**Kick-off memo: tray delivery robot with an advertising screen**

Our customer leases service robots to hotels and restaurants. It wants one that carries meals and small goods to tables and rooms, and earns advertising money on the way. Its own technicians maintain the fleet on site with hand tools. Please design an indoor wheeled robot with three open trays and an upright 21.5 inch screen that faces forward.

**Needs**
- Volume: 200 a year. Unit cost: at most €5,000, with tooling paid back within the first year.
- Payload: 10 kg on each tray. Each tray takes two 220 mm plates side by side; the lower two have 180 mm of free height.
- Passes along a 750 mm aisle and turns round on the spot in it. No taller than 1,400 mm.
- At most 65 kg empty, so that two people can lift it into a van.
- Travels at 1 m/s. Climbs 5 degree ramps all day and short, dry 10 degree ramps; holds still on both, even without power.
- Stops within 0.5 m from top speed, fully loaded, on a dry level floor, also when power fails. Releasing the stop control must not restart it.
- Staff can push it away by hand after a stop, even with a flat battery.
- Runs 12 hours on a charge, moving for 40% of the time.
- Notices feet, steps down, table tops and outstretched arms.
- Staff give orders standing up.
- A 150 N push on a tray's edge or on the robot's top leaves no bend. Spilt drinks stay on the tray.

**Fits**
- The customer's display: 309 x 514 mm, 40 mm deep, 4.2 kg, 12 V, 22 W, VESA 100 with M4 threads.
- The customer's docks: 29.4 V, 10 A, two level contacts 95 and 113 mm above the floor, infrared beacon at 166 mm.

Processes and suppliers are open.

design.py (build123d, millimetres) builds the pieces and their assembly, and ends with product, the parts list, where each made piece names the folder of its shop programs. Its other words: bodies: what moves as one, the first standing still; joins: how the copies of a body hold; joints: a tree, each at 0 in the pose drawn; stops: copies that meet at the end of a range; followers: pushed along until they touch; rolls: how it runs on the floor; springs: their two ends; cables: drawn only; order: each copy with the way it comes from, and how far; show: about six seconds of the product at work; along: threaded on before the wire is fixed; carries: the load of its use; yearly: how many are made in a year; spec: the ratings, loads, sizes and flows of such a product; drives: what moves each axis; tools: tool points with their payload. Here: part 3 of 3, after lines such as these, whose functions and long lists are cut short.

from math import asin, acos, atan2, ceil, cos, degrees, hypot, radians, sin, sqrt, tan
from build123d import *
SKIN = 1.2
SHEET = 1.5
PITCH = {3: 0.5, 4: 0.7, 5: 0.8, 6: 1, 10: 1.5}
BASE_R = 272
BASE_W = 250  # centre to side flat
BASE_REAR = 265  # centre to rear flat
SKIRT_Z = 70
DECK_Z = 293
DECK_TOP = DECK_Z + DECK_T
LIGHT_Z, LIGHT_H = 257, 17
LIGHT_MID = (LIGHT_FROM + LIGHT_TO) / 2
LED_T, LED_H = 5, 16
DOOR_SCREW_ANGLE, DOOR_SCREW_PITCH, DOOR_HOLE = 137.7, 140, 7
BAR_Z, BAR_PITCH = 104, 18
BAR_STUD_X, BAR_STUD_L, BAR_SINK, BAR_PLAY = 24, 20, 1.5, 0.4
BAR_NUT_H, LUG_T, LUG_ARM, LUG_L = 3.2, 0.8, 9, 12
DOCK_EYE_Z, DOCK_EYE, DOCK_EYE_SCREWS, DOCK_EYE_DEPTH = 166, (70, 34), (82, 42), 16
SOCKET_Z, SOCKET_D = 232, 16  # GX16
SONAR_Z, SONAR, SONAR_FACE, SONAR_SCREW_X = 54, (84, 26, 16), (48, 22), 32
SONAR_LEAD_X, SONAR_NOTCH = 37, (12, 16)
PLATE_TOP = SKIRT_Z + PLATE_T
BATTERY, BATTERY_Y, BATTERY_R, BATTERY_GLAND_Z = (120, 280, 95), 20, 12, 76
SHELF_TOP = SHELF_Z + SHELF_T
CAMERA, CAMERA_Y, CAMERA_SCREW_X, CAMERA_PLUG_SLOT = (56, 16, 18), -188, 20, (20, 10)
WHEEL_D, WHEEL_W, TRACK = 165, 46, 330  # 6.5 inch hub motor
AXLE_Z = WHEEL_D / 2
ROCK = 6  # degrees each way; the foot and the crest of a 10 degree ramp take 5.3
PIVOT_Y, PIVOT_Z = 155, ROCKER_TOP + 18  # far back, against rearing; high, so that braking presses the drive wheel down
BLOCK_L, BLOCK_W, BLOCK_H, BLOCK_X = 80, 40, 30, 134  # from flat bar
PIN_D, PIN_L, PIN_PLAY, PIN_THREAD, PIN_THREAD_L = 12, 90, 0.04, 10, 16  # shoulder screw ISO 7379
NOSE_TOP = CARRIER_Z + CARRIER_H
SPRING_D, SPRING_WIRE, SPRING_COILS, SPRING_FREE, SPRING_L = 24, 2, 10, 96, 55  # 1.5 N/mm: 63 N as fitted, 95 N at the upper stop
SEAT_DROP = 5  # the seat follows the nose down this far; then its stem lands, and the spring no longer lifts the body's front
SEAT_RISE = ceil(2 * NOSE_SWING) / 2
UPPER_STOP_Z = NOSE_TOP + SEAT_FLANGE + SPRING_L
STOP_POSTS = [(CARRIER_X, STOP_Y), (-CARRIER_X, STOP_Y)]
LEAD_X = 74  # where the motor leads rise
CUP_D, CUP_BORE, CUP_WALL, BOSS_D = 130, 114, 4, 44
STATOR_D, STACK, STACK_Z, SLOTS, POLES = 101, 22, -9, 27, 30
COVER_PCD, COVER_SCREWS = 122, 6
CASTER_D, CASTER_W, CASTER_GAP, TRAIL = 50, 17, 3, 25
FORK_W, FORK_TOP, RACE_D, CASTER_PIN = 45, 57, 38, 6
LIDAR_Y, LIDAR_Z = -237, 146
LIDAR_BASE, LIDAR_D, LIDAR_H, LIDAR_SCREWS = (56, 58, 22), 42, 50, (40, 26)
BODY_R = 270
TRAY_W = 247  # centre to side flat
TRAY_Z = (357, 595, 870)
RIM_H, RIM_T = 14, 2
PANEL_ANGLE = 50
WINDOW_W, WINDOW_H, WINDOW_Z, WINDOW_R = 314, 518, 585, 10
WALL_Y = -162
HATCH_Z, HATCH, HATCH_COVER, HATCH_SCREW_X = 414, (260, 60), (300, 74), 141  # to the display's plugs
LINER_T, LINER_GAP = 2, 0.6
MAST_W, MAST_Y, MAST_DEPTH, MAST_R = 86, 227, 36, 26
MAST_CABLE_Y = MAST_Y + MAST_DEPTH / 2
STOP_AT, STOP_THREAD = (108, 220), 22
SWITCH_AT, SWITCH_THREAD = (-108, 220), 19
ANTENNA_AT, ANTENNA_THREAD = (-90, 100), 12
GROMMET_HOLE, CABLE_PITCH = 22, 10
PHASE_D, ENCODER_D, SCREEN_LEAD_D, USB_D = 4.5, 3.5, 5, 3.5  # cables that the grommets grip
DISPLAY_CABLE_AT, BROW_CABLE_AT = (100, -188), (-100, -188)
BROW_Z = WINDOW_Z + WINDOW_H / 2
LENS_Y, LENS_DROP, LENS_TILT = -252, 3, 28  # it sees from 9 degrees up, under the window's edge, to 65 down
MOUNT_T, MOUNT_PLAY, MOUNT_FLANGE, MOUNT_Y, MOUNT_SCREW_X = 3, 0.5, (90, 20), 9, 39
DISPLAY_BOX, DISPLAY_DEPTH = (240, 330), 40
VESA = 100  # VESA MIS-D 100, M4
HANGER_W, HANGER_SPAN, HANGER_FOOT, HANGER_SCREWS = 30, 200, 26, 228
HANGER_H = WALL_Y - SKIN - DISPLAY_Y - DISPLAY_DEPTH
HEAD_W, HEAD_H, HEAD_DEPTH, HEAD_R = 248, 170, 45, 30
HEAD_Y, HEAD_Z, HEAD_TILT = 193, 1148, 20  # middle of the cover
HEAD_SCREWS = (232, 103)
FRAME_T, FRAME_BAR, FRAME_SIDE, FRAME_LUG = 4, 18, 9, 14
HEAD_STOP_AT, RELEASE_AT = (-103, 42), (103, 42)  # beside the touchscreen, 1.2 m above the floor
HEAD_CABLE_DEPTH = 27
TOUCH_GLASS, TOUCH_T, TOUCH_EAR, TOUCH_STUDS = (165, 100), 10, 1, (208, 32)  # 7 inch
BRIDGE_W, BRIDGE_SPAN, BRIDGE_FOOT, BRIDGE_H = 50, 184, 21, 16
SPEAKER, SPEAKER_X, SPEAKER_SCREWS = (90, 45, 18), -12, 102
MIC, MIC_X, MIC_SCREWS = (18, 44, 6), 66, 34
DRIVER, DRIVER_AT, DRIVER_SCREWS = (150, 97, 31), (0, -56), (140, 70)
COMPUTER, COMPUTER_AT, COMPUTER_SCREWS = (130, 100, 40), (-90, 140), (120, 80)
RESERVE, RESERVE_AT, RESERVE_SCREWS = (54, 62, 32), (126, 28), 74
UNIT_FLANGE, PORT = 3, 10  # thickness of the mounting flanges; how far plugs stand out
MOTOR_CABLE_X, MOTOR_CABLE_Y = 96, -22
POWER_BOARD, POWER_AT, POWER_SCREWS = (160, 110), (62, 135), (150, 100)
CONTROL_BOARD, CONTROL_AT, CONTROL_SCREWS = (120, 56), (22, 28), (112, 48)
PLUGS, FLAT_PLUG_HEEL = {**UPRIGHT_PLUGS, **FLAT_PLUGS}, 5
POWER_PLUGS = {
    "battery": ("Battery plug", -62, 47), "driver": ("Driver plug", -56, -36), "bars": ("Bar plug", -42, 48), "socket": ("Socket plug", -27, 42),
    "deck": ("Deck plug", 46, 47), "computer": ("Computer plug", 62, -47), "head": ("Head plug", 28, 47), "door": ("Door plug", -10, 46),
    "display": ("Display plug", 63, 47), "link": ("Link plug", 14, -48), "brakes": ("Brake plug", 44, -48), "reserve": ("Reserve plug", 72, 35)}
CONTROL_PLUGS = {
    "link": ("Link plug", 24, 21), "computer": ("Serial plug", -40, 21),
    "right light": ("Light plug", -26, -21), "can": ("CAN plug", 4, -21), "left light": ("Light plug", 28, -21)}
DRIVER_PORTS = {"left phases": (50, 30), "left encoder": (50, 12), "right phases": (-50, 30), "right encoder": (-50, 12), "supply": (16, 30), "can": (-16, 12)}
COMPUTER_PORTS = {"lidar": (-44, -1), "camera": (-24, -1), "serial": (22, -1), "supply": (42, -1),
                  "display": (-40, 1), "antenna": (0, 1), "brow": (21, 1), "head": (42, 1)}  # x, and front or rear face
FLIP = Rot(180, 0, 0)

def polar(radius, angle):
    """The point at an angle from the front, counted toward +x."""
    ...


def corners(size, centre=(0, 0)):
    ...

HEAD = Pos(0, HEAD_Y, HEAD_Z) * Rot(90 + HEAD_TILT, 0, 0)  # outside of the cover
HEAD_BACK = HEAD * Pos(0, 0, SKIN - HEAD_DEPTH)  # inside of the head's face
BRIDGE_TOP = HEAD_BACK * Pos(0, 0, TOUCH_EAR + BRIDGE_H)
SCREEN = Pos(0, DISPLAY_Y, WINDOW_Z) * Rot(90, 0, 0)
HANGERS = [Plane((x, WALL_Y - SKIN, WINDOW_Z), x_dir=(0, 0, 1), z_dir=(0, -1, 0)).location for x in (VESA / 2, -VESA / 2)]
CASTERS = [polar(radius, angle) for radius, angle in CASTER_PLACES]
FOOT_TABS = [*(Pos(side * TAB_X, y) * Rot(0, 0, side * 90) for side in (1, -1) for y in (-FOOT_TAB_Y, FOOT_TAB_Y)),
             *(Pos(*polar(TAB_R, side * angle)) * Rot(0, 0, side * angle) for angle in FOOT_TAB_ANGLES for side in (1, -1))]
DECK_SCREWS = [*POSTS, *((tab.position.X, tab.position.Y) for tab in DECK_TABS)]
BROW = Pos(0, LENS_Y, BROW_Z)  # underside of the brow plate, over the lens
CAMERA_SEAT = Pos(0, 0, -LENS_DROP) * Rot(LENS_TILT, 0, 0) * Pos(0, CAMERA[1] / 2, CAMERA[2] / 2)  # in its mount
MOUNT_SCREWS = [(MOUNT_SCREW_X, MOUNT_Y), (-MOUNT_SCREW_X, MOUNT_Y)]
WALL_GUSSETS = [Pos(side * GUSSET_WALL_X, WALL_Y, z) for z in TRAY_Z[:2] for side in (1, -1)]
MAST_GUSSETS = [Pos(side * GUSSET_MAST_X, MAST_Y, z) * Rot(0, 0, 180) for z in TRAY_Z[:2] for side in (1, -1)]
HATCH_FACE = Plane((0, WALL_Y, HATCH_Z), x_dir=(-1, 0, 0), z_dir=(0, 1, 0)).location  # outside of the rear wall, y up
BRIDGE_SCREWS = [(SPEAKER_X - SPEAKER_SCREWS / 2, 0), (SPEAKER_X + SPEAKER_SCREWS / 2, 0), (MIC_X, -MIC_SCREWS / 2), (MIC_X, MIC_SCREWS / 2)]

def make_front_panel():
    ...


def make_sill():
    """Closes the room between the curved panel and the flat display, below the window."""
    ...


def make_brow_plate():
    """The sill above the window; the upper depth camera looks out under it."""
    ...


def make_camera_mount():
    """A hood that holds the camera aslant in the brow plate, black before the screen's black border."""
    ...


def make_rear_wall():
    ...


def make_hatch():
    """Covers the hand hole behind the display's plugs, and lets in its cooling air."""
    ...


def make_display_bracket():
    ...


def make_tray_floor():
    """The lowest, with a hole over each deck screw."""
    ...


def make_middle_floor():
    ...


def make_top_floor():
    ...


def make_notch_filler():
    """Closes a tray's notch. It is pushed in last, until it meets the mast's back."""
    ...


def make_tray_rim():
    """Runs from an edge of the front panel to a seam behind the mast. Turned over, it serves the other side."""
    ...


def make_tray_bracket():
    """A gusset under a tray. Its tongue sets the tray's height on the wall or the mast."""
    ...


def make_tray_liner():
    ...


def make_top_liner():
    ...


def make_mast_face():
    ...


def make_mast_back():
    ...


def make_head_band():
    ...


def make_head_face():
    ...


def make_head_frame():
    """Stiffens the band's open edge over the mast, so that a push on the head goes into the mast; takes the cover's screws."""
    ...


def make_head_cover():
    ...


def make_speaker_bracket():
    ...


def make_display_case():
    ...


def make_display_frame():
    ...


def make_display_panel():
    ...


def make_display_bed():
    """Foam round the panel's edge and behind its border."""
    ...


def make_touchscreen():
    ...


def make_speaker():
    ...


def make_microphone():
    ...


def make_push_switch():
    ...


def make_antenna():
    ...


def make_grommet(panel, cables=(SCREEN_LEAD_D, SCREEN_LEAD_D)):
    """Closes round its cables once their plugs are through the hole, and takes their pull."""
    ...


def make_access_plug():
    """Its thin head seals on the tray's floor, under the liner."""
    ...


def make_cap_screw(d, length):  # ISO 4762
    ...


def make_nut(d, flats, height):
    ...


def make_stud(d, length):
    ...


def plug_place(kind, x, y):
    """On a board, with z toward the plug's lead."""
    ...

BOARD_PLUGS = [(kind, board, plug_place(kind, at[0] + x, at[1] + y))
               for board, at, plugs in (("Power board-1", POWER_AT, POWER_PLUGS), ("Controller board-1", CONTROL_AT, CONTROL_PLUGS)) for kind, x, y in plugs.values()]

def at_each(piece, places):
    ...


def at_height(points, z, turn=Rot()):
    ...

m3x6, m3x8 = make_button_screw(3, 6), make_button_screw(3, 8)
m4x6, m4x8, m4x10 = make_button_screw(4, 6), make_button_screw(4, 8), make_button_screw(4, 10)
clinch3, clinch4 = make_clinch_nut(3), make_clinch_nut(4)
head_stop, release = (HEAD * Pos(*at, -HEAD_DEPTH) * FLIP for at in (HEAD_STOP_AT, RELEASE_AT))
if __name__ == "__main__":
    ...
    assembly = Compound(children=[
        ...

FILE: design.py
        *at_each(make_nut(STOP_THREAD, 26, 4), [Pos(*STOP_AT, DECK_Z) * FLIP, HEAD_BACK * Pos(*HEAD_STOP_AT) * Rot(0, 0, 90)]),  # Button nut
        Pos(*SWITCH_AT, DECK_TOP) * make_push_switch(),  # Power switch-1
        release * make_push_switch(),  # Release button-1
        *at_each(make_nut(SWITCH_THREAD, 22, 3), [Pos(*SWITCH_AT, DECK_Z) * FLIP, HEAD_BACK * Pos(*RELEASE_AT)]),  # Switch nut
        Pos(*ANTENNA_AT, DECK_TOP) * make_antenna(),  # Antenna-1
        Pos(*ANTENNA_AT, DECK_Z) * FLIP * make_nut(ANTENNA_THREAD, 16, 3),  # Antenna nut-1
        make_front_panel(),  # Front panel-1
        Pos(0, 0, WINDOW_Z - WINDOW_H / 2 - SKIN) * make_sill(),  # Sill-1
        Pos(0, 0, BROW_Z) * make_brow_plate(),  # Brow plate-1
        *at_each(clinch3, [BROW * place for place in at_height(MOUNT_SCREWS, SKIN)]),  # Brow nut
        BROW * make_camera_mount(),  # Camera mount-1
        *at_each(m3x8, [BROW * place for place in at_height(MOUNT_SCREWS, -MOUNT_T, FLIP)]),  # Mount screw
        make_rear_wall(),  # Rear wall-1
        HATCH_FACE * make_hatch(),  # Hatch-1
        *at_each(clinch4, [HATCH_FACE * Pos(x, 0, -SKIN) * FLIP for x in (-HATCH_SCREW_X, HATCH_SCREW_X)]),  # Hatch nut
        *at_each(m4x6, [HATCH_FACE * Pos(x, 0, SKIN) for x in (-HATCH_SCREW_X, HATCH_SCREW_X)]),  # Hatch screw
        Pos(0, MAST_Y + SHEET, DECK_TOP) * Rot(90, 0, 0) * make_mast_face(),  # Mast face-1
        Pos(0, 0, DECK_TOP) * make_mast_back(),  # Mast back-1
        *at_each(make_tray_bracket(), WALL_GUSSETS + MAST_GUSSETS),  # Tray bracket
        Pos(0, 0, TRAY_Z[0]) * make_tray_floor(),  # Tray floor-1
        Pos(0, 0, TRAY_Z[1]) * make_middle_floor(),  # Middle floor-1
        Pos(0, 0, TRAY_Z[2]) * make_top_floor(),  # Top floor-1
        *at_each(make_notch_filler(), [Pos(0, 0, z) for z in TRAY_Z]),  # Notch filler
        *at_each(make_tray_rim(), [place for z in TRAY_Z for place in (Pos(0, 0, z), Pos(0, 0, z + RIM_H) * Rot(0, 180, 0))]),  # Tray rim
        *at_each(make_access_plug(), at_height(DECK_SCREWS, TRAY_Z[0] + SHEET)),  # Access plug
        *at_each(make_tray_liner(), [Pos(0, 0, z + SHEET) for z in TRAY_Z[:2]]),  # Tray liner
        Pos(0, 0, TRAY_Z[2] + SHEET) * make_top_liner(),  # Top liner-1
        SCREEN * make_display_case(),  # Display case-1
        SCREEN * make_display_frame(),  # Display frame-1
        SCREEN * make_display_panel(),  # Display panel-1
        SCREEN * make_display_bed(),  # Display bed-1
        *at_each(make_display_bracket(), HANGERS),  # Display bracket

        *at_each(clinch4, [hanger * Pos(x, 0, SHEET) for hanger in HANGERS for x in (-HANGER_SCREWS / 2, HANGER_SCREWS / 2)]),  # Display nut
        *at_each(m4x8, [hanger * Pos(x, 0, HANGER_H - SHEET) * FLIP for hanger in HANGERS for x in (-VESA / 2, VESA / 2)]),  # VESA screw
        *at_each(m4x6, [hanger * Pos(x, 0, -SKIN) * FLIP for hanger in HANGERS for x in (-HANGER_SCREWS / 2, HANGER_SCREWS / 2)]),  # Display screw
        HEAD * make_head_band(),  # Head band-1
        HEAD * Pos(0, 0, -HEAD_DEPTH) * make_head_face(),  # Head face-1
        HEAD * Pos(0, 0, -SKIN - FRAME_T) * make_head_frame(),  # Head frame-1
        *at_each(make_stud(3, 8), [HEAD * Pos(x, y, -HEAD_DEPTH) for x, y in corners(TOUCH_STUDS)]),  # Head stud
        HEAD * Pos(0, SKIN - HEAD_H / 2, -HEAD_CABLE_DEPTH) * Rot(90, 0, 0) * make_grommet(SKIN),  # Head grommet-1
        HEAD_BACK * make_touchscreen(),  # Touchscreen-1
        HEAD_BACK * Pos(0, 0, TOUCH_EAR) * make_speaker_bracket(),  # Speaker bracket-1
        *at_each(make_nut(3, 5.5, 2.4), [HEAD_BACK * Pos(x, y, TOUCH_EAR + SHEET) for x, y in corners(TOUCH_STUDS)]),  # Head nut
        *at_each(clinch3, [BRIDGE_TOP * Pos(x, y, -SHEET) * FLIP for x, y in BRIDGE_SCREWS]),  # Speaker nut
        BRIDGE_TOP * Pos(SPEAKER_X, 0) * make_speaker(),  # Speaker-1
        BRIDGE_TOP * Pos(MIC_X, 0) * make_microphone(),  # Microphone-1
        *at_each(m3x6, [BRIDGE_TOP * Pos(x, y, 2) for x, y in BRIDGE_SCREWS]),  # Speaker screw
        HEAD * Pos(0, 0, -SKIN) * make_head_cover(),  # Head cover-1
        *at_each(make_cap_screw(4, 6), [HEAD * Pos(*at) for at in corners(HEAD_SCREWS)]),  # Cover screw
    ])


# ---- The product
def each(name, last, first=1):
    return [f"{name}-{k}" for k in range(first, last + 1)]


def made(name, material, finish, **more):
    return {name: {"folder": name.lower().replace(" ", "_"), "material": material, "finish": finish, **more}}


def unit(name, finish, grams, material, **more):
    return {"bought": name, "finish": finish, "grams": grams, "material": material, **more}


def tapped(d, points, start, end):
    return [{"male": False, "d": d, "pitch": PITCH[d], "from": [x, y, start], "to": [x, y, end]} for x, y in points]


def fine_thread(d, male, start, end):
    return [{"male": male, "d": d, "pitch": 1, "from": [0, 0, start], "to": [0, 0, end]}]


WHITE, BLACK = "#eeede6 paint", "black paint"
DC01, S235, S355, ALU = "steel DC01", "mild steel S235", "structural steel S355", "aluminium 6061-T6"
HUB_MOTOR = "6.5 inch hub servo motor 24 V 200 W with 4096-count encoder and spring-applied brake 7 N m, 24 V 8 W"
CASTER = "twin-wheel swivel castor 50 mm, 40 kg"
MONITOR = "21.5 inch advertising display 12 V 22 W, VESA 100"

pieces = {
    **made("Base plate", S235, BLACK), **made("Post", ALU, "aluminium"), **made("Shelf", "aluminium 5052-H32", "aluminium"),
    **made("Rocker", S355, BLACK), **made("Wheel carrier", ALU, "aluminium"), **made("Pivot block", ALU, "aluminium"), **made("Pivot hat", S235, BLACK),
    **made("Stop post", ALU, "aluminium"), **made("Stop plate", S235, BLACK), **made("Stop washer", "rubber NR", "black rubber"),
    **made("Spring seat", "acetal (POM)", "white plastic"), **made("Rocker spring", "spring steel", "steel"),
    **made("Battery tunnel", DC01, BLACK), **made("Battery keeper", DC01, BLACK), **made("Battery pad", "foam", "black foam"), **made("Lidar bracket", DC01, BLACK),
    **made("Door wing", DC01, WHITE), **made("Door jamb", DC01, WHITE), **made("Hatch", DC01, WHITE),
    **made("Shell", DC01, WHITE), **made("Band", DC01, WHITE), **made("Rear plate", DC01, WHITE), **made("Ledge", DC01, WHITE), **made("Slot wall", DC01, WHITE),
    **made("Slot roof", DC01, WHITE), **made("Shell tab", S235, WHITE), **made("Diffuser", "acrylic", "#c9c7c9 plastic"),
    **made("Contact carrier", "acetal (POM)", "black plastic"), **made("Charging bar", "copper", "copper"),
    **made("Deck", DC01, WHITE), **made("Front panel", DC01, WHITE), **made("Sill", DC01, WHITE), **made("Rear wall", DC01, WHITE),
    **made("Pilot ring", S235, WHITE), **made("Brow plate", DC01, WHITE), **made("Camera mount", "PA12", "#141416 plastic"),
    **made("Middle floor", S355, WHITE), **made("Notch filler", S355, WHITE),
    **made("Display bracket", DC01, BLACK), **made("Tray bracket", DC01, WHITE), **made("Tray floor", S355, WHITE), **made("Top floor", S355, WHITE),
    **made("Tray rim", S355, WHITE), **made("Tray liner", "silicone", "#b2ceb0 rubber"), **made("Top liner", "silicone", "#b2ceb0 rubber"),
    **made("Mast face", DC01, WHITE), **made("Mast back", DC01, WHITE), **made("Head band", DC01, WHITE), **made("Head face", DC01, WHITE),
    **made("Head frame", S235, WHITE), **made("Head cover", DC01, WHITE), **made("Speaker bracket", DC01, BLACK),
    **made("Power board", "FR4", "green plastic"), **made("Controller board", "FR4", "green plastic"),
    "Motor axle": unit(HUB_MOTOR, "steel", 210, "steel C45"),
    "Motor stator": unit(HUB_MOTOR, "grey steel", 640, "electrical steel M400-50A"),
    "Motor winding": unit(HUB_MOTOR, "copper", 300, "copper"),
    "Encoder board": unit(HUB_MOTOR, "green plastic", 12, "FR4"),
    "Encoder ring": unit(HUB_MOTOR, "black plastic", 10, "ferrite"),
    "Brake magnet": unit(HUB_MOTOR, "blackened steel", 400, "steel"),
    "Brake lining": unit(HUB_MOTOR, "brown plastic", 15, "bakelite"),
    "Bearing inner ring": unit(HUB_MOTOR, "steel", 14, "bearing steel 100Cr6"),
    "Bearing outer ring": unit(HUB_MOTOR, "steel", 25, "bearing steel 100Cr6"),
    "Motor magnets": unit(HUB_MOTOR, "nickel", 360, "steel"),
    "Motor cup": unit(HUB_MOTOR, "aluminium", 570, "aluminium A380",
                      threads=tapped(4, [polar(COVER_PCD / 2, 90 + 360 * k / COVER_SCREWS) for k in range(COVER_SCREWS)], CUP_WALL - WHEEL_W / 2, CUP_WALL - WHEEL_W / 2 + 11)),
    "Motor cover": unit(HUB_MOTOR, "aluminium", 160, "aluminium A380"),
    "Tyre": unit(HUB_MOTOR, "black rubber", 420, "rubber NR"),
    "Caster plate": unit(CASTER, "zinc steel", 90, "steel"),
    "Caster fork": unit(CASTER, "zinc steel", 130, "steel"),
    "Caster wheel": unit(CASTER, "#9b8d82 rubber", 35, "TPU"),
    "Pivot bush": unit("oil-filled sintered bronze flanged bush 12 x 16 x 20, flange 22 x 3", "bronze", 15, "sintered bronze"),
    "Pivot screw": unit("shoulder screw ISO 7379 12 x 90, M10, class 12.9, ground shoulder", "blackened steel", 105, "alloy steel 42CrMo4",
                        threads=[{"male": True, "d": PIN_THREAD, "pitch": PITCH[PIN_THREAD], "from": [0, 0, -PIN_L - 2], "to": [0, 0, -PIN_L - PIN_THREAD_L]}]),
    "Thumb screw": unit("knurled thumb screw DIN 464 M4 x 6", "zinc steel", 8, "steel", threads=[{"male": True, "d": 4, "pitch": PITCH[4], "from": [0, 0, 0], "to": [0, 0, -6]}]),
    "Display case": unit(MONITOR, "aluminium", 2200, "aluminium", threads=tapped(4, corners((VESA, VESA)), -DISPLAY_DEPTH, 10 - DISPLAY_DEPTH)),
    "Display frame": unit(MONITOR, "#101014 plastic", 300, "ABS"),
    "Display panel": unit(MONITOR, "#262628 plastic", 1700, "glass"),
    "Display bed": unit(MONITOR, "black foam", 5, "foam"),
    "Touchscreen": unit("7 inch touchscreen 1024 x 600 with audio amplifier, 5 V 4 W", "#18181a plastic", 260, "ABS"),
    "Speaker": unit("boxed speaker 4 ohm 3 W", "black plastic", 60, "ABS"),
    "Microphone": unit("microphone module 5 V", "black plastic", 8, "ABS"),
    "Lidar": unit("2D lidar 360 degrees 25 m, USB 5 V 2 W", "#141416 plastic", 150, "PC", threads=tapped(3, corners(LIDAR_SCREWS), 0, 8)),
    "Depth camera": unit("time-of-flight depth camera, 100 x 75 degrees, 4 m, USB 5 V 1.5 W", "#141416 plastic", 30, "PC",
                         threads=tapped(4, [(CAMERA_SCREW_X, 0), (-CAMERA_SCREW_X, 0)], 0, -6)),
    "Sonar": unit("ultrasonic distance sensor 5 V, 3 m", "#141416 plastic", 25, "ABS", threads=tapped(3, [(SONAR_SCREW_X, 0), (-SONAR_SCREW_X, 0)], 0, -8)),
    "Light bar": unit("flexible LED light bar 12 V 2 W", "white plastic", 14, "PVC"),
    "Battery": unit("lithium-ion battery pack 25.9 V 40 Ah (7 x 8 cells 21700) with 30 A protection board, thermistor and pull handle", "#1c1c20 plastic", 5200, "ABS"),
    "Reserve battery": unit("lithium-ion battery pack 25.9 V 0.8 Ah in a hard case with two mounting lugs, with 2 A protection board and thermistor", "#1c1c20 plastic", 180, "ABS"),
    "Motor driver": unit("two-channel hub servo driver 24 V, 15 A a channel, 30 A peak, CAN", "black paint", 430, "aluminium"),
    "Computer": unit("fanless navigation computer 9 to 36 V 12 W with Wi-Fi, USB and RS-232", "dark grey paint", 600, "aluminium"),
    "Dock sensor": unit("infrared docking sensor 5 V", "#141416 plastic", 45, "PC", threads=tapped(3, corners(DOCK_EYE_SCREWS), 0, -8)),
    "Stop button": unit("short-body emergency stop button 22 mm, 40 mm head, twist release, NC 24 V 3 A", "#c01820 plastic", 40, "PA6", threads=fine_thread(STOP_THREAD, True, 0, -12)),
    "Button nut": unit("panel nut M22 x 1", "nickel", 5, "brass", threads=fine_thread(STOP_THREAD, False, 0, 4)),
    "Power switch": unit("short-body latching push switch 19 mm, 30 V 5 A", "stainless steel", 22, "stainless steel 304", threads=fine_thread(SWITCH_THREAD, True, 0, -12)),
    "Release button": unit("short-body momentary push switch 19 mm, 30 V 5 A", "stainless steel", 22, "stainless steel 304", threads=fine_thread(SWITCH_THREAD, True, 0, -12)),
    "Switch nut": unit("panel nut M19 x 1", "nickel", 3, "brass", threads=fine_thread(SWITCH_THREAD, False, 0, 3)),
    "Antenna": unit("Wi-Fi puck antenna, screw mount", "black plastic", 35, "ABS", threads=fine_thread(ANTENNA_THREAD, True, 0, -12)),
    "Antenna nut": unit("panel nut M12 x 1", "nickel", 3, "brass", threads=fine_thread(ANTENNA_THREAD, False, 0, 3)),
    "Charge socket": unit("GX16 two-pin panel socket 7 A", "nickel", 12, "zinc", threads=fine_thread(SOCKET_D, True, 0, -10)),
    "Socket nut": unit("panel nut M16 x 1", "nickel", 3, "brass", threads=fine_thread(SOCKET_D, False, 0, 3)),
    "Shelf grommet": unit("slit two-cable grommet 22 x 3", "black rubber", 4, "rubber EPDM"),
    "Deck grommet": unit("slit two-cable grommet 22 x 2", "black rubber", 3, "rubber EPDM"),
    "Brow grommet": unit("slit one-cable grommet 22 x 2", "black rubber", 3, "rubber EPDM"),
    "Access plug": unit("flat-headed blanking plug for a hole of 11 in sheet of 1.5", "grey rubber", 0.5, "silicone"),
    "Head grommet": unit("slit two-cable grommet 22 x 1.2", "black rubber", 3, "rubber EPDM"),
    "Ring terminal": unit("angled ring terminal M4 for 1.5 mm2", "nickel", 1, "copper"),
    "Battery plug": unit("XT60 connector, angled male header and plug, 30 A", "yellow plastic", 8, "PA6"),
    "Driver plug": unit("XT60 connector, female header and plug, 30 A", "yellow plastic", 7, "PA6"),
    "Bar plug": unit("XT30 connector, angled header and plug, 15 A", "yellow plastic", 3, "PA6"),
    "Reserve plug": unit("JST PH connector, 2 pins, header and plug, 2 A", "white plastic", 1, "PA6"),
    **{f"{name} plug": unit(f"JST VH connector, {pins} pins, header and plug, 10 A", "white plastic", 2, "PA6") for name, pins in (("Socket", 2), ("Computer", 3))},
    **{f"{name} plug": unit(f"Micro-Fit 3.0 connector, {pins} pins, angled header and plug, 5 A", "black plastic", 2, "PA6") for name, pins in (("Display", 2), ("Deck", 4), ("Head", 6))},
    **{f"{name} plug": unit(f"JST XH connector, {pins} pins, header and plug, 3 A", "white plastic", 1, "PA6")
       for name, pins in (("Light", 2), ("Serial", 3), ("CAN", 4), ("Brake", 5), ("Door", 6), ("Link", 15))},
    **{name: {"bought": size, "finish": "zinc steel"} for size, names in {
        "ISO7380 M3x6": ("Board screw", "Speaker screw"), "ISO7380 M3x8": ("Lidar screw", "Sensor screw", "Mount screw"),
        "ISO7380 M4x6": ("Bracket screw", "Display screw", "Tunnel screw", "Keeper screw", "Hatch screw"), "ISO7380 M4x8": ("Camera screw", "VESA screw"),
        "ISO7380 M4x10": ("Unit screw", "Shelf screw"), "ISO7380 M4x12": ("Motor screw", "Contact screw"), "ISO7380 M5x8": ("Door screw",),
        "ISO7380 M6x12": ("Shell screw",), "ISO7380 M6x16": ("Frame screw",),
        "ISO4762 M4x6": ("Cover screw",), "ISO4762 M5x16": ("Axle screw",), "ISO4762 M6x12": ("Deck screw",), "ISO4762 M6x20": ("Block screw",), "ISO2338 4x14": ("Dowel",),
        "ISO4032 M3": ("Head nut",), "ISO4032 M4": ("Bar nut",), "ISO7040 M5": ("Caster nut", "Hat nut"), "ISO7040 M10": ("Pivot nut",),
        "CLINCH M3": ("Speaker nut", "Brow nut"), "CLINCH M4": ("Shelf nut", "Contact nut", "Display nut", "Hatch nut"), "CLINCH M5": ("Jamb nut",), "CLINCH M6": ("Tab nut",),
        "STANDOFF M3x12": ("Standoff",), "STANDOFF M4x20": ("Shelf standoff",),
        "STUD M3x8": ("Head stud",), "STUD M4x20": ("Bar stud",), "STUD M5x15": ("Caster stud", "Hat stud"), "STUD M5x18": ("Rocker stud",)}.items() for name in names},
}


SIDES = ("left", "right")
CASTER_NAMES = ("front left", "front right", "rear left", "rear right")


def pair(name, k, count=2):
    """The copies of a piece that belong to the k-th of several like groups."""
    return each(name, count * k, count * (k - 1) + 1)


def motor_fixed(k):
    return [f"Motor axle-{k}", f"Motor stator-{k}", f"Motor winding-{k}", f"Encoder board-{k}", f"Brake magnet-{k}", *pair("Bearing inner ring", k)]


def motor_turning(k):
    return [f"Motor cup-{k}", f"Motor magnets-{k}", f"Motor cover-{k}", f"Encoder ring-{k}", f"Brake lining-{k}", f"Tyre-{k}", *pair("Bearing outer ring", k)]


bodies, joints, stops, followers, springs = {"frame": ["Base plate-1"]}, [], [], [], []
for k, (side, sign) in enumerate(zip(SIDES, (1, -1)), 1):
    bodies[f"{side} rocker"] = [f"Rocker-{k}", *pair("Dowel", k), *pair("Dowel", k + 2), f"Pivot block-{k}", *pair("Pivot bush", k), *pair("Block screw", k, 4),
                                f"Wheel carrier-{k}", *pair("Axle screw", k, 4), *motor_fixed(k),
                                f"Caster plate-{k + 2}", *pair("Rocker stud", k, 4), *pair("Caster nut", k + 2, 4)]
    bodies[f"{side} wheel"] = [*motor_turning(k), *pair("Motor screw", k, COVER_SCREWS)]
    bodies[f"{side} seat"] = [f"Spring seat-{k}", f"Rocker spring-{k}"]
    joints += [
        {"name": f"{side} rocker", "type": "hinge", "on": "frame", "moves": f"{side} rocker", "at": [sign * BLOCK_X, PIVOT_Y, PIVOT_Z],
         "axis": [-1, 0, 0], "range": [-ROCK, ROCK], "holds_by": "load"},
        {"name": f"{side} wheel", "type": "hinge", "on": f"{side} rocker", "moves": f"{side} wheel", "at": [sign * TRACK / 2, 0, AXLE_Z], "axis": [1, 0, 0]},
        {"name": f"{side} seat", "type": "slide", "on": "frame", "moves": f"{side} seat", "at": [*STOP_POSTS[k - 1], NOSE_TOP], "axis": [0, 0, 1], "range": [-SEAT_DROP, SEAT_RISE]}]
    stops += [{"joint": f"{side} rocker", "at": -ROCK, "between": [f"Wheel carrier-{k}", f"Stop washer-{k}"]},
              {"joint": f"{side} rocker", "at": ROCK, "between": [f"Wheel carrier-{k}", f"Spring seat-{k}"]},
              {"joint": f"{side} seat", "at": -SEAT_DROP, "between": [f"Spring seat-{k}", f"Stop washer-{k}"]},
              {"joint": f"{side} seat", "at": SEAT_RISE, "between": [f"Spring seat-{k}", f"Stop washer-{k + 2}"]}]
    followers += [{"joint": f"{side} seat", "between": [f"Spring seat-{k}", f"Wheel carrier-{k}"], "toward": -1}]
    springs += [{"copy": f"Rocker spring-{k}", "from": [f"{side} seat", [*STOP_POSTS[k - 1], UPPER_STOP_Z - SPRING_L]], "to": ["frame", [*STOP_POSTS[k - 1], UPPER_STOP_Z]]}]
for k, (name, on, (x, y)) in enumerate(zip(CASTER_NAMES, ("frame", "frame", "left rocker", "right rocker"), CASTERS), 1):
    bodies[f"{name} fork"] = [f"Caster fork-{k}"]
    bodies[f"{name} caster"] = pair("Caster wheel", k)
    joints += [{"name": f"{name} swivel", "type": "hinge", "on": on, "moves": f"{name} fork", "at": [x, y, FORK_TOP], "axis": [0, 0, 1]},
               {"name": f"{name} caster", "type": "hinge", "on": f"{name} fork", "moves": f"{name} caster", "at": [x, y - TRAIL, CASTER_D / 2], "axis": [1, 0, 0]}]


def joined(how, piece, others):
    return [[piece, other, how] for other in others]


PLUG_COPIES = [(f"{kind}-{sum(other[0] == kind for other in BOARD_PLUGS[:n + 1])}", board) for n, (kind, board, _) in enumerate(BOARD_PLUGS)]


def brackets(tray):
    """The gussets under a tray, counted from the lowest. The top tray lies on the rear wall's upper edge."""
    return [*pair("Tray bracket", tray), *pair("Tray bracket", tray + 2)] if tray < 3 else []


FLOORS = ("Tray floor-1", "Middle floor-1", "Top floor-1")

# Welds are TIG, stitched on long seams and ground flush where they show. Round the tray floors, the mast's foot and the tongues they run unbroken and tight.
# The shell's tabs and the deck's pilot rings are tacked while they are screwed to a spare base plate and deck on their posts.
# Frame, axle, block, tunnel and bracket screws are set with medium thread locker; the axle screws take 4 N m, the block screws 8 N m.
joins = [
    *joined("weld", "Shell-1", ["Band-1", "Ledge-1", "Slot roof-1", *each("Shell tab", 10), *each("Door jamb", 2)]),
    *joined("weld", "Rear plate-1", each("Door wing", 2)),
    ["Band-1", "Slot roof-1", "weld"],
    *joined("weld", "Slot wall-1", ["Ledge-1", "Slot roof-1"]),
    *joined("weld", "Deck-1", ["Mast face-1", "Mast back-1", "Rear wall-1", "Front panel-1", *each("Pilot ring", 2)]),
    *joined("weld", "Mast face-1", ["Mast back-1", *each("Tray bracket", 8, 5)]),
    *joined("weld", "Rear wall-1", ["Front panel-1", *each("Tray bracket", 4)]),
    *[join for k, floor in enumerate(FLOORS, 1) for join in (
        *joined("weld", floor, [*pair("Tray rim", k), "Rear wall-1", "Mast face-1", *brackets(k)]),
        *joined("weld", f"Notch filler-{k}", [floor, "Mast back-1", *pair("Tray rim", k)]),
        [*pair("Tray rim", k), "weld"])],
    *joined("weld", "Front panel-1", ["Sill-1", "Brow plate-1", "Top floor-1", *each("Tray rim", 6)]),
    *joined("weld", "Head band-1", ["Head face-1", "Head frame-1", "Mast face-1", "Mast back-1"]),
    *[join for k in (1, 2) for join in (
        *joined("press", f"Rocker-{k}", [*pair("Dowel", k), *pair("Dowel", k + 2), *pair("Rocker stud", k, 4)]),
        *joined("press", f"Pivot block-{k}", pair("Pivot bush", k)),
        *joined("press", f"Door jamb-{k}", pair("Jamb nut", k)),
        *joined("press", f"Charging bar-{k}", pair("Bar stud", k)),
        *joined("press", f"Display bracket-{k}", pair("Display nut", k)),
        *joined("glue", "Band-1", [f"Diffuser-{k}", f"Light bar-{k}"]),
        [f"Stop washer-{k}", "Base plate-1", "glue"], [f"Stop washer-{k + 2}", f"Stop plate-{k}", "glue"],
        [f"Battery pad-{k}", f"Battery keeper-{k}", "glue"],
        [f"Tray liner-{k}", FLOORS[k - 1], "rests"])],
    ["Top liner-1", "Top floor-1", "rests"],
    *joined("press", "Shelf-1", [*each("Shelf nut", 10), *each("Standoff", 8)]),
    *joined("press", "Base plate-1", [*each("Caster stud", 8), *each("Hat stud", 8)]),
    *joined("press", "Battery tunnel-1", each("Shelf standoff", 4)),
    *joined("glue", "Battery tunnel-1", each("Battery pad", 8, 3)),
    *joined("press", "Brow plate-1", each("Brow nut", 2)),
    *[[tab, nut, "press"] for tab, nut in zip(each("Shell tab", 10), each("Tab nut", 10))],
    *joined("press", "Rear wall-1", each("Hatch nut", 2)),
    *joined("press", "Rear plate-1", each("Contact nut", 2)),
    *joined("press", "Head face-1", each("Head stud", 4)),
    *joined("press", "Speaker bracket-1", each("Speaker nut", 4)),
    *joined("snap", "Shelf-1", each("Shelf grommet", 2)),
    *joined("snap", "Deck-1", [*each("Deck grommet", 2), "Brow grommet-1"]),
    *joined("snap", "Tray floor-1", each("Access plug", 8)),
    ["Head band-1", "Head grommet-1", "snap"],
    *[[plug, board, "solder"] for plug, board in PLUG_COPIES],
]


# ---- Harness
BEND = 3.4  # bend radius, in cable diameters


def lead(d, *route, finish="black rubber", starts_on="frame"):
    """A cable along straight runs, with its corners rounded. Its first run and bend belong to starts_on."""
    route = [Vector(point) for point in route]
    ways = [(b - a).normalized() for a, b in zip(route, route[1:])]
    through = [(route[0], ways[0])]
    for corner, before, after in zip(route[1:], ways, ways[1:]):
        reach = BEND * d * tan(radians(before.get_angle(after)) / 2)
        through += [(corner - before * reach, before), (corner + after * reach, after)]
    through.append((route[-1], ways[-1]))
    return {"d": d, "finish": finish, "through": [[starts_on if n < 3 else "frame", list(point), list(way)] for n, (point, way) in enumerate(through)]}


def plug_ends(at, plugs):
    return {name: (plug_place(kind, at[0] + x, at[1] + y) * Pos(0, 0, PLUGS[kind][2])).position for name, (kind, x, y) in plugs.items()}


def level(z, *points):
    """The points, moved to one height."""
    return [Vector(*tuple(point)[:2], z) for point in points]


def arch(start, z, *rest):
    """From one upright end to another, along one height."""
    return [start, *level(z, start, *rest), rest[-1]]


def from_behind(plug, z, y):
    """From a height, upright at y, and forward into a plug that faces the door."""
    return [Vector(plug.X, y, z), Vector(plug.X, y, plug.Z), plug]


def in_head(x, y, z):
    return (HEAD_BACK * Pos(x, y, z)).position


power, control = plug_ends(POWER_AT, POWER_PLUGS), plug_ends(CONTROL_AT, CONTROL_PLUGS)
driver = {name: Vector(DRIVER_AT[0] + x, DRIVER_AT[1] + y, SHELF_TOP + DRIVER[2] + PORT) for name, (x, y) in DRIVER_PORTS.items()}
computer = {name: Vector(COMPUTER_AT[0] + x, COMPUTER_AT[1] + face * (COMPUTER[1] / 2 + PORT), SHELF_TOP + COMPUTER[2] / 2) for name, (x, face) in COMPUTER_PORTS.items()}
BACK, LEFT = Vector(0, 1, 0), Vector(1, 0, 0)


def motor_lead(side, name, d, y, outward, over):
    """Out of the axle, up in a slack bow for the rocker, through the shelf and over to the driver."""
    sign = 1 if side == "left" else -1
    rise, hole = sign * (LEAD_X + 3 * outward), (sign * (MOTOR_CABLE_X + outward * CABLE_PITCH / 2), MOTOR_CABLE_Y)
    return lead(d, (sign * (TRACK / 2 + STACK_Z + 4), y, AXLE_Z), (rise, y, AXLE_Z), (rise, y, 116), (rise, 42, 146),
                *arch(Vector(*hole, 178), over, driver[f"{side} {name}"]), starts_on=f"{side} rocker")


def brake_lead(side, y):
    """The brake's two cores leave the encoder lead at its plug."""
    sign = 1 if side == "left" else -1
    plug = power["brakes"] + LEFT * 3 * sign
    return lead(2.5, *arch(driver[f"{side} encoder"] - LEFT * 6 * sign, 252, (38 * sign, -28), (38 * sign, y), (plug.X, y), plug), finish="yellow rubber")


def from_display(side, z):
    """With a bow that lets the plug be drawn through the hatch."""
    x, y = DISPLAY_CABLE_AT
    plug, hole = Vector(x + 10 * side, y, WINDOW_Z - DISPLAY_BOX[1] / 2 - PORT), x + side * CABLE_PITCH / 2
    return [plug, (plug.X, y, plug.Z - 20), (x + 60 * side, y, 356), (hole, y, DECK_TOP + 25), (hole, y, z)]


def from_head(side, z):
    depth, x = HEAD_DEPTH - SKIN - HEAD_CABLE_DEPTH, side * CABLE_PITCH / 2
    return [in_head(x, -TOUCH_GLASS[1] / 2 - 5 - PORT, depth), in_head(x, -HEAD_H / 2 - 8, depth), (x, MAST_CABLE_Y, TRAY_Z[2]), (x, MAST_CABLE_Y, z)]


def from_head_button(at, x):
    """Its two cores branch off the head lead at the touchscreen's supply plug."""
    y, z = -TOUCH_GLASS[1] / 2 - PORT, 36
    return lead(2.5, in_head(*at, 26 - SKIN), in_head(*at, z), in_head(at[0], y, z), in_head(x, y, z), in_head(x, y, HEAD_DEPTH - SKIN - HEAD_CABLE_DEPTH + 4), finish="yellow rubber")


def from_light(sign):
    back = BASE_R - SKIN - LED_T
    return [(*polar(radius, sign * LIGHT_MID), LIGHT_Z) for radius in (back, back - 20)]


def from_bar(sign, y, finish):
    x, z, plug = BAR_STUD_X - LUG_ARM, BAR_Z + sign * BAR_PITCH / 2, power["bars"] - LEFT * 2.5 * sign
    return lead(3, (x, BASE_REAR - BAR_NUT_H - LUG_L, z), (x, y, z), (115, y, 155), *from_behind(plug, 185, y), finish=finish)


gland = Vector(0, BATTERY_Y + BATTERY[1] / 2 + PORT, PLATE_TOP + BATTERY_GLAND_Z)
dock_eye = Vector(-25, BASE_REAR - SKIN - DOCK_EYE_DEPTH, DOCK_EYE_Z)
sonar = Vector(SONAR_LEAD_X, BASE_REAR - SKIN - SONAR[2] / 2, SONAR_Z + SONAR[1] / 2)
lidar_plug = Vector(0, LIDAR_Y + LIDAR_BASE[1] / 2 + PORT / 2, LIDAR_Z + LIDAR_BASE[2] / 2)
brow_plug = (BROW * CAMERA_SEAT * Pos(0, 3, PORT - 3)).position  # angled to the back
reserve = Vector(RESERVE_AT[0] + 14, RESERVE_AT[1] + 20, SHELF_TOP + RESERVE[2])

# Rails, all from the battery (25.9 V, 30 A) through the 25 A main fuse of the power board:
#   motor rail 25.9 V, 17 A peak: motor relay -> driver -> phase leads (three thin-wall cores of 1.5 mm2) of both hub motors; their encoder leads return to the driver
#   system rail 25.9 V, 3 A: 5 A fuse -> power switch (deck lead) -> computer, both converters, stop loop
#   safe rail 25.9 V, 0.8 A: stop button on the deck (deck lead) -> stop button on the head (head lead) -> through the brake relay both brakes (two cores in each
#     encoder lead), and through a diode both relay coils and the driver's precharge (1.3 A for a moment: switch, 0.2 A resettable fuse, 22 ohm)
#   hand rail 25.9 V, 0.7 A: 5 A fuse or reserve battery (reserve lead, 1.1 A resettable fuse), each through a diode -> release button (head lead) -> both brakes
#   12 V, 3 A: display, and through the link and the controller board both light bars
#   5 V, 3 A: touchscreen with speaker and microphone (head lead), docking sensor and sonar (door lead), controller board; lidar and both depth cameras take USB power from the computer
#   charge 29.4 V: 10 A from the bars or 3 A from the socket, each through its own diode, so that both are dead off the charger; one shunt and one 15 A fuse
# The computer gives its orders to the controller board by RS-232, and this to the driver by CAN.
# Either stop button, the power switch or a battery cut-out kills the safe rail: the motor relay opens, and the springs apply both brakes.
# A two-way suppressor lets the brake coils fall to -37 V, so that they drop out in some 30 ms.
# On a start confirmed on the touchscreen the controller precharges the driver, for 0.5 s at most, and closes the motor relay only if the rail has risen.
# With relay and precharge off the motor rail is dead; one that stays live reports a welded relay.
# While the release button on the head is held, the stopped robot can be pushed, even with its battery flat or out: the reserve, kept charged through 470 ohm, lasts an hour.
cables = [
    # chassis, plugged from above before the upper body goes on
    lead(7, *arch(power["driver"], 272, driver["supply"]), finish="red rubber"),
    *[motor_lead(side, "phases", PHASE_D, 1.9, -1, 258) for side in SIDES],
    *[motor_lead(side, "encoder", ENCODER_D, -2.3, 1, 266) for side in SIDES],
    brake_lead("left", -6), brake_lead("right", 30),
    lead(5, *arch(power["link"], 242, control["link"]), finish="grey rubber"),
    lead(3.5, *arch(control["can"], 258, driver["can"]), finish="grey rubber"),
    lead(3.5, computer["serial"], *arch(computer["serial"] - BACK * 24, 246, control["computer"]), finish="grey rubber"),
    lead(4, computer["supply"], *arch(computer["supply"] - BACK * 16, 260, (100, 64), power["computer"]), finish="red rubber"),
    *[lead(1.6, *arch(reserve + LEFT * x, 244, power["reserve"] + LEFT * x), finish=finish) for x, finish in ((-1, "red rubber"), (1, "black rubber"))],
    lead(USB_D, lidar_plug, lidar_plug + BACK * 63, *level(244, lidar_plug + BACK * 63, (computer["lidar"].X, -60)), computer["lidar"] - BACK * 65, computer["lidar"]),
    lead(USB_D, (0, CAMERA_Y, SKIRT_Z + PORT), (0, CAMERA_Y, 110), (-14, -150, 140), *level(236, (-14, -150), (computer["camera"].X, -90)), computer["camera"] - BACK * 65, computer["camera"]),
    lead(3, *from_light(1), *level(244, (112, -120), (74, -80), (74, -4), control["left light"]), control["left light"]),
    lead(3, *from_light(-1), *level(253, (-92, -122), (-30, -72), (-30, -8), control["right light"]), control["right light"]),
    # upper body, tied under the deck and plugged just inside the door
    lead(SCREEN_LEAD_D, *from_display(1, 272), *level(272, (150, -100), (150, 150)), *from_behind(power["display"], 272, 219), finish="red rubber"),
    lead(SCREEN_LEAD_D, *from_display(-1, 272), *level(272, (92, -116), (-140, -110), (-140, 150)), *from_behind(computer["display"], 272, 220)),
    lead(USB_D, brow_plug, *level(brow_plug.Z, (0, -190)), (-135, -190, 820), (-135, -190, 380), (*BROW_CABLE_AT, DECK_TOP + 25),
         *level(281, BROW_CABLE_AT, (-100, -110), (computer["brow"].X, -60)), *from_behind(computer["brow"], 281, 219)),
    lead(SCREEN_LEAD_D, *from_head(1, 268), (48, 222, 268), *from_behind(power["head"], 268, 219), finish="red rubber"),
    lead(SCREEN_LEAD_D, *from_head(-1, 268), *from_behind(computer["head"], 268, 220)),
    lead(3.5, (*STOP_AT, DECK_TOP - 26), *from_behind(power["deck"] + LEFT * 2.5, 250, STOP_AT[1]), finish="yellow rubber"),
    lead(3.5, (*SWITCH_AT, DECK_TOP - 26), *level(250, SWITCH_AT, (-85, 198), (80, 198)), *from_behind(power["deck"] - LEFT * 2.5, 250, 213)),
    lead(2.8, (*ANTENNA_AT, DECK_TOP - 12), (*ANTENNA_AT, 268), *from_behind(computer["antenna"], 268, 218)),
    from_head_button(HEAD_STOP_AT, 3), from_head_button(RELEASE_AT, 7),
    *[lead(2, in_head(x, -width / 2, z), in_head(x, -width / 2 - 7.5, z), in_head(x, -width / 2 - 7.5, 36), in_head(x - 12, -46, 36), in_head(x - 12, -46, TOUCH_T + 12))
      for x, width, z in ((SPEAKER_X, SPEAKER[1], 21), (MIC_X - 5, MIC[1], TOUCH_EAR + BRIDGE_H + 1))],
    # battery, and the door, whose leads have the slack to stand it 100 behind the robot while they are plugged
    lead(7, gland, *from_behind(power["battery"], gland.Z, 232), finish="red rubber"),
    from_bar(1, 226, "red rubber"), from_bar(-1, 216, "black rubber"),
    lead(4, (0, BASE_REAR - 16, SOCKET_Z), (0, 210, SOCKET_Z), (0, 210, 280), *from_behind(power["socket"], 280, 210), finish="red rubber"),
    lead(3, dock_eye, (dock_eye.X, 235, DOCK_EYE_Z), (dock_eye.X, 235, 128), *from_behind(power["door"] - LEFT * 4, 128, 235), finish="grey rubber"),
    lead(3, sonar, (sonar.X, sonar.Y, 90), (54, 243, 112), (-45, 243, 135), *from_behind(power["door"] + LEFT * 2, 190, 243), finish="grey rubber"),
]


# ---- Order of assembly
UP, DOWN, FRONT, AFT = [0, 0, 1], [0, 0, -1], [0, -1, 0], [0, 1, 0]
OUT_OF_HEAD = [0, -cos(radians(HEAD_TILT)), -sin(radians(HEAD_TILT))]
BEHIND_HEAD = [-v for v in OUT_OF_HEAD]
OUT_OF_DOOR = [[*polar(1, side * DOOR_SCREW_ANGLE), 0] for side in (1, -1)]
UP_THE_HEAD = [0, -sin(radians(HEAD_TILT)), cos(radians(HEAD_TILT))]


def put(copies, way=None, travel=40, **more):
    copies = [copies] if isinstance(copies, str) else copies
    return {"put": copies, **({"from": way, "travel": travel} if way else {}), **more}


def group(name, *steps):
    return {"group": name, "steps": list(steps)}


def caster_steps(k):
    swivelling = [f"Caster fork-{k}", *pair("Caster wheel", k)]
    return [put([f"Caster plate-{k}", *swivelling], DOWN), put(pair("Caster nut", k, 4), DOWN, 20, aside=dict.fromkeys(swivelling, [0, 0, -40]))]


def rocker_steps(k):
    outward, inward = ([1, 0, 0], [-1, 0, 0]) if k == 1 else ([-1, 0, 0], [1, 0, 0])
    return [group(f"hub motor {k}", put([*motor_fixed(k), *motor_turning(k)]), put(pair("Motor screw", k, COVER_SCREWS), inward, 60)),  # as supplied
            group(f"block {k}", put(f"Pivot block-{k}"), put(f"Pivot bush-{2 * k - 1}", outward), put(f"Pivot bush-{2 * k}", inward)),
            group(f"rocker {k}", put(f"Rocker-{k}"), put([*pair("Rocker stud", k, 4), *pair("Dowel", k), *pair("Dowel", k + 2)], UP),
                  put(f"@block {k}", UP), put(pair("Block screw", k, 4), DOWN), put(f"@hub motor {k}", outward, 80),
                  put(f"Wheel carrier-{k}", UP), put(pair("Axle screw", k, 4), DOWN)),
            put(f"@rocker {k}", UP, 280), put(f"Pivot hat-{k}", UP), put(pair("Hat nut", k, 4), UP),
            put(f"Pivot screw-{k}", outward, 150), put(f"Pivot nut-{k}", inward, 30),
            # A hand presses the stop plate down on the spring while its screw is started.
            put(f"Spring seat-{k}", UP, 100), put(f"Rocker spring-{k}", UP, 70),
            group(f"upper stop {k}", put(f"Stop plate-{k}"), put(f"Stop washer-{k + 2}", DOWN)), put(f"@upper stop {k}", UP), put(f"Frame screw-{k + 8}", UP)]


def rim_steps(side):
    return put([f"Tray rim-{k}" for k in range(1 if side > 0 else 2, 7, 2)], [*polar(1, side * (PANEL_ANGLE + 180) / 2), 0], 150)


def liner_step(k):
    """Tilted up at the back to pass the mast, then drawn out sideways."""
    return put(f"Tray liner-{k}", turn={"at": [0, WALL_Y + LINER_GAP, TRAY_Z[k - 1] + SHEET + LINER_T], "axis": [1, 0, 0], "angle": 26}, path=[[0, 0, RIM_H], [2 * BODY_R, 0, 0]])


def under_tray(copy, lift, at):
    return put(copy, path=[[0, 0, lift], [250 if at[0] > 0 else -250, 0, 0]])


def behind_frame(copy, at):
    """Brought in through the middle of the head and then moved out under its frame."""
    return put(copy, path=[[27 * v for v in OUT_OF_HEAD], [-30 if at[0] > 0 else 30, 0, 0], [40 * v for v in OUT_OF_HEAD]])


order = [
    put("Base plate-1"), put(each("Caster stud", 8), UP), put(each("Hat stud", 8), DOWN),
    put([*each("Post", 6), *each("Stop post", 2)], UP), put(each("Frame screw", 8), DOWN), put(each("Stop washer", 2), UP, 110),
    *rocker_steps(1), *rocker_steps(2), *[step for k in (1, 2, 3, 4) for step in caster_steps(k)],
    group("tunnel", put("Battery tunnel-1"), put(each("Shelf standoff", 4), DOWN),
          put(pair("Battery pad", 2), [-1, 0, 0]), put(pair("Battery pad", 3), [1, 0, 0]), put(pair("Battery pad", 4), DOWN, 110)),
    put("@tunnel", UP, 240), put(each("Tunnel screw", 10), UP, 120),
    *[group(f"keeper {k}", put(f"Battery keeper-{k}"), put(f"Battery pad-{k}", way)) for k, way in ((1, AFT), (2, FRONT))],
    put("@keeper 1", FRONT, 130), put(each("Keeper screw", 2), UP), put("Depth camera-1", DOWN), put(each("Camera screw", 2), UP),
    group("lidar", put("Lidar bracket-1"), put("Lidar-1", UP), put(each("Lidar screw", 4), DOWN, 90)),

    *[group(board[:-2].lower(), put(board), put([plug for plug, on in PLUG_COPIES if on == board], UP)) for board in ("Power board-1", "Controller board-1")],
    group("shelf", put("Shelf-1"), put([*each("Shelf nut", 10), *each("Standoff", 8), *each("Shelf grommet", 2)], DOWN),
          put(["Motor driver-1", "Computer-1", "Reserve battery-1"], UP), put(each("Unit screw", 10), UP, 60),
          put("@power board", UP), put("@controller board", UP), put(each("Board screw", 8), UP)),
    put("@shelf", UP, 110), put(each("Shelf screw", 4), UP, 60),
    *[group(f"bar {k}", put(f"Charging bar-{k}"), put(pair("Bar stud", k), AFT)) for k in (1, 2)],
    group("contacts", put("Contact carrier-1"), put("@bar 1", AFT), put("@bar 2", AFT), put(each("Bar nut", 4), FRONT),
          put(each("Ring terminal", 2), FRONT), put(each("Bar nut", 6, 5), FRONT)),
    *[group(f"tab {k}", put(f"Shell tab-{k}"), put(f"Tab nut-{k}", UP if k <= len(FOOT_TABS) else DOWN)) for k in range(1, 11)],
    *[group(f"jamb {k}", put(f"Door jamb-{k}"), put(pair("Jamb nut", k), [-v for v in OUT_OF_DOOR[k - 1]])) for k in (1, 2)],
    group("shell", put("Shell-1"), put("Band-1", FRONT), put("Ledge-1", UP, 140), put("Slot wall-1", UP, 140), put("Slot roof-1", UP, 90),
          *[put(f"@tab {k}", DOWN if k <= len(FOOT_TABS) else UP) for k in range(1, 11)], put("@jamb 1", FRONT), put("@jamb 2", FRONT),
          put(each("Diffuser", 2), FRONT), put(each("Light bar", 2), UP, 60)),
    group("door", put("Rear plate-1"), put(each("Contact nut", 2), FRONT), put(each("Door wing", 2), FRONT),
          put("@contacts", AFT), put(each("Contact screw", 2), AFT), put(["Dock sensor-1", "Sonar-1"], FRONT), put(each("Sensor screw", 6), AFT),
          put("Charge socket-1", AFT), put("Socket nut-1", FRONT)),
    put("@shell", UP, 240), put(each("Shell screw", 8), DOWN),
    put("@lidar", DOWN, 160), put(each("Bracket screw", 4), DOWN),
    group("wall", put("Rear wall-1"), put(each("Hatch nut", 2), FRONT), put(each("Tray bracket", 4), AFT)),
    group("mast", put("Mast face-1"), put("Mast back-1", AFT), put(each("Tray bracket", 8, 5), FRONT)),
    group("brow", put("Brow plate-1"), put(each("Brow nut", 2), UP)),
    group("panel", put("Front panel-1"), put("Sill-1", AFT, 120), put("@brow", AFT, 120)),
    group("upper camera", put("Camera mount-1"), put("Depth camera-2", [0, sin(radians(LENS_TILT)), -cos(radians(LENS_TILT))]),
          put(pair("Camera screw", 2), [0, -sin(radians(LENS_TILT)), cos(radians(LENS_TILT))])),
    group("head shell", put("Head band-1"), put("Head face-1", BEHIND_HEAD), put("Head frame-1", OUT_OF_HEAD), put(each("Head stud", 4), BEHIND_HEAD)),
    group("speaker", put("Speaker bracket-1"), put(each("Speaker nut", 4), BEHIND_HEAD), put(["Speaker-1", "Microphone-1"], OUT_OF_HEAD), put(each("Speaker screw", 4), OUT_OF_HEAD)),
    *[group(f"hanger {k}", put(f"Display bracket-{k}"), put(pair("Display nut", k), FRONT)) for k in (1, 2)],
    group("display", put(["Display case-1", "Display frame-1", "Display panel-1", "Display bed-1"]), put("@hanger 1", AFT), put("@hanger 2", AFT), put(each("VESA screw", 4), AFT)),
    # The floors are laid against the wall, and the mast comes from behind into their open notches and stands where they set it.
    group("upper body", put("Deck-1"), put(each("Pilot ring", 2), DOWN), put("@wall", UP), put(list(FLOORS[:2]), AFT, 60), put(FLOORS[2], UP),
          put("@mast", AFT, 100), put(each("Notch filler", 3), AFT), rim_steps(1), rim_steps(-1),
          put("@panel", FRONT, 120), put("@head shell", UP), put([*each("Deck grommet", 2), "Brow grommet-1"], DOWN),
          under_tray("Stop button-1", 29, STOP_AT), under_tray("Power switch-1", 29, SWITCH_AT), under_tray("Antenna-1", 16, ANTENNA_AT),
          put(["Button nut-1", "Switch nut-1", "Antenna nut-1"], DOWN),
          put(["Stop button-2", "Release button-1"], BEHIND_HEAD), behind_frame("Button nut-2", HEAD_STOP_AT), behind_frame("Switch nut-2", RELEASE_AT),
          put("Head grommet-1", path=[[30 * v for v in UP_THE_HEAD], [60 * v for v in OUT_OF_HEAD]]),
          put("Touchscreen-1", OUT_OF_HEAD, 60), put("@speaker", OUT_OF_HEAD, 60), put(each("Head nut", 4), OUT_OF_HEAD, 60),
          put("Head cover-1", OUT_OF_HEAD), put(each("Cover screw", 4), OUT_OF_HEAD)),
    # The chassis is wired while it is still open from above.
    # The deck screws and a straight driver go down through the holes in the lowest tray, with 230 of room above it.
    put("@upper body", UP, 60), put(each("Deck screw", 8), UP, 120), put(each("Access plug", 8), UP),
    put("@display", FRONT, 130), put(each("Display screw", 4), AFT),
    put("@upper camera", path=[[0, 0, -35], [0, -80, 0]]), put(each("Mount screw", 2), DOWN),
    # The display is plugged through its hatch; the upper body's leads, the battery and last the door are plugged just inside the door.
    put("Hatch-1", AFT), put(each("Hatch screw", 2), AFT),
    put("Battery-1", AFT, 420), put("@keeper 2", AFT, 130), put(each("Thumb screw", 2), UP, 20),
    put("@door", AFT, 120), *[put(pair("Door screw", k), OUT_OF_DOOR[k - 1]) for k in (1, 2)],
    liner_step(1), liner_step(2), put("Top liner-1", path=[[0, 0, 2 * RIM_H], [0, -2 * BODY_R, 0]]),
]

TRAY_KG, HAND = 10, 150

product = {
    "name": "Tray delivery robot with advertising screen",
    "yearly": 200,
    "pieces": pieces, "bodies": bodies, "joins": joins, "joints": joints, "stops": stops, "followers": followers, "springs": springs, "cables": cables, "order": order,
    # Direct drive: 5 N m and 139 rpm give 60 N a wheel and 1.2 m/s.
    # Empty it weighs 55 kg, with its centre of mass 335 high; rockers and springs put 285 N on the drive wheels, and 345 N with full trays.
    # With full trays a ramp of 5 degrees takes 3.6 N m a wheel and a grip of 0.21; one of 10 degrees, short and dry, 6.6 N m and 0.43 up, 0.41 down.
    # The brakes hold 170 N against the 144 N of that ramp. They stop it, laden, in 0.4 m from 1.2 m/s on the level (0.6 m on a wet floor),
    # and in 0.4 m down that ramp from the 0.5 m/s to which the controller holds it on any slope. It starts and slows at 0.5 m/s2.
    # Laden, the front casters stay down to a start of 2.9 m/s2, or 1.2 m/s2 on that ramp, and to a slope of 16 degrees.
    # Beyond that the body nods 1.4 degrees until the spring seats land, and stands there to 3.8 m/s2, 2 m/s2 and 21 degrees.
    # Empty, it nods so at about 40 N on the head, either way, and stands there to 60 N.
    "drives": [{"joint": f"{side} wheel", "by": [f"Motor stator-{k}", f"Motor magnets-{k}"], "rated": 5, "peak": 15, "speed": 834, "brake": True} for k, side in enumerate(SIDES, 1)],
    "rolls": {"along": FRONT, "wheels": [*([f"{side} wheel", f"Tyre-{k}"] for k, side in enumerate(SIDES, 1)),
                                         *([f"{name} caster", f"Caster wheel-{2 * k}"] for k, name in enumerate(CASTER_NAMES, 1))]},
    "tools": [{"on": floor, "at": [0, 30, z + SHEET + LINER_T], "payload_kg": TRAY_KG} for floor, z in zip(FLOORS, TRAY_Z)],
    "carries": [{"on": [floor], "newtons": 10 * TRAY_KG} for floor in FLOORS],
    "show": [{"move": {"roll": -300}, "seconds": 1.4},
             {"light": True, "seconds": 0.6},
             {"move": {f"{name} swivel": 180 for name in CASTER_NAMES}, "seconds": 1},
             {"move": {"roll": 900}, "seconds": 3}],
    # It draws 114 W at full speed (40 W of it traction, 8 W losses) and 51 W waiting on its brakes. Under way for 40% of a shift, that is 76 W:
    # 12 h on 90% of the battery's 1036 Wh, or 8 h without a halt.
    "spec": {"size": [2 * BASE_W, 2 * BASE_R, 1243], "grams": 48000, "volts": 25.9, "watts": 76, "run_hours": 12, "mates": [["Display case-1", "VESA 100"]],
             "loads": [*({"on": floor, "newtons": HAND, "way": DOWN, "at": [TRAY_W - 10, 0, z + SHEET]} for floor, z in zip(FLOORS, TRAY_Z)),
                       {"on": "Head face-1", "newtons": HAND, "way": FRONT, "at": list(in_head(0, HEAD_H / 2 - 15, -SKIN))}]},
}
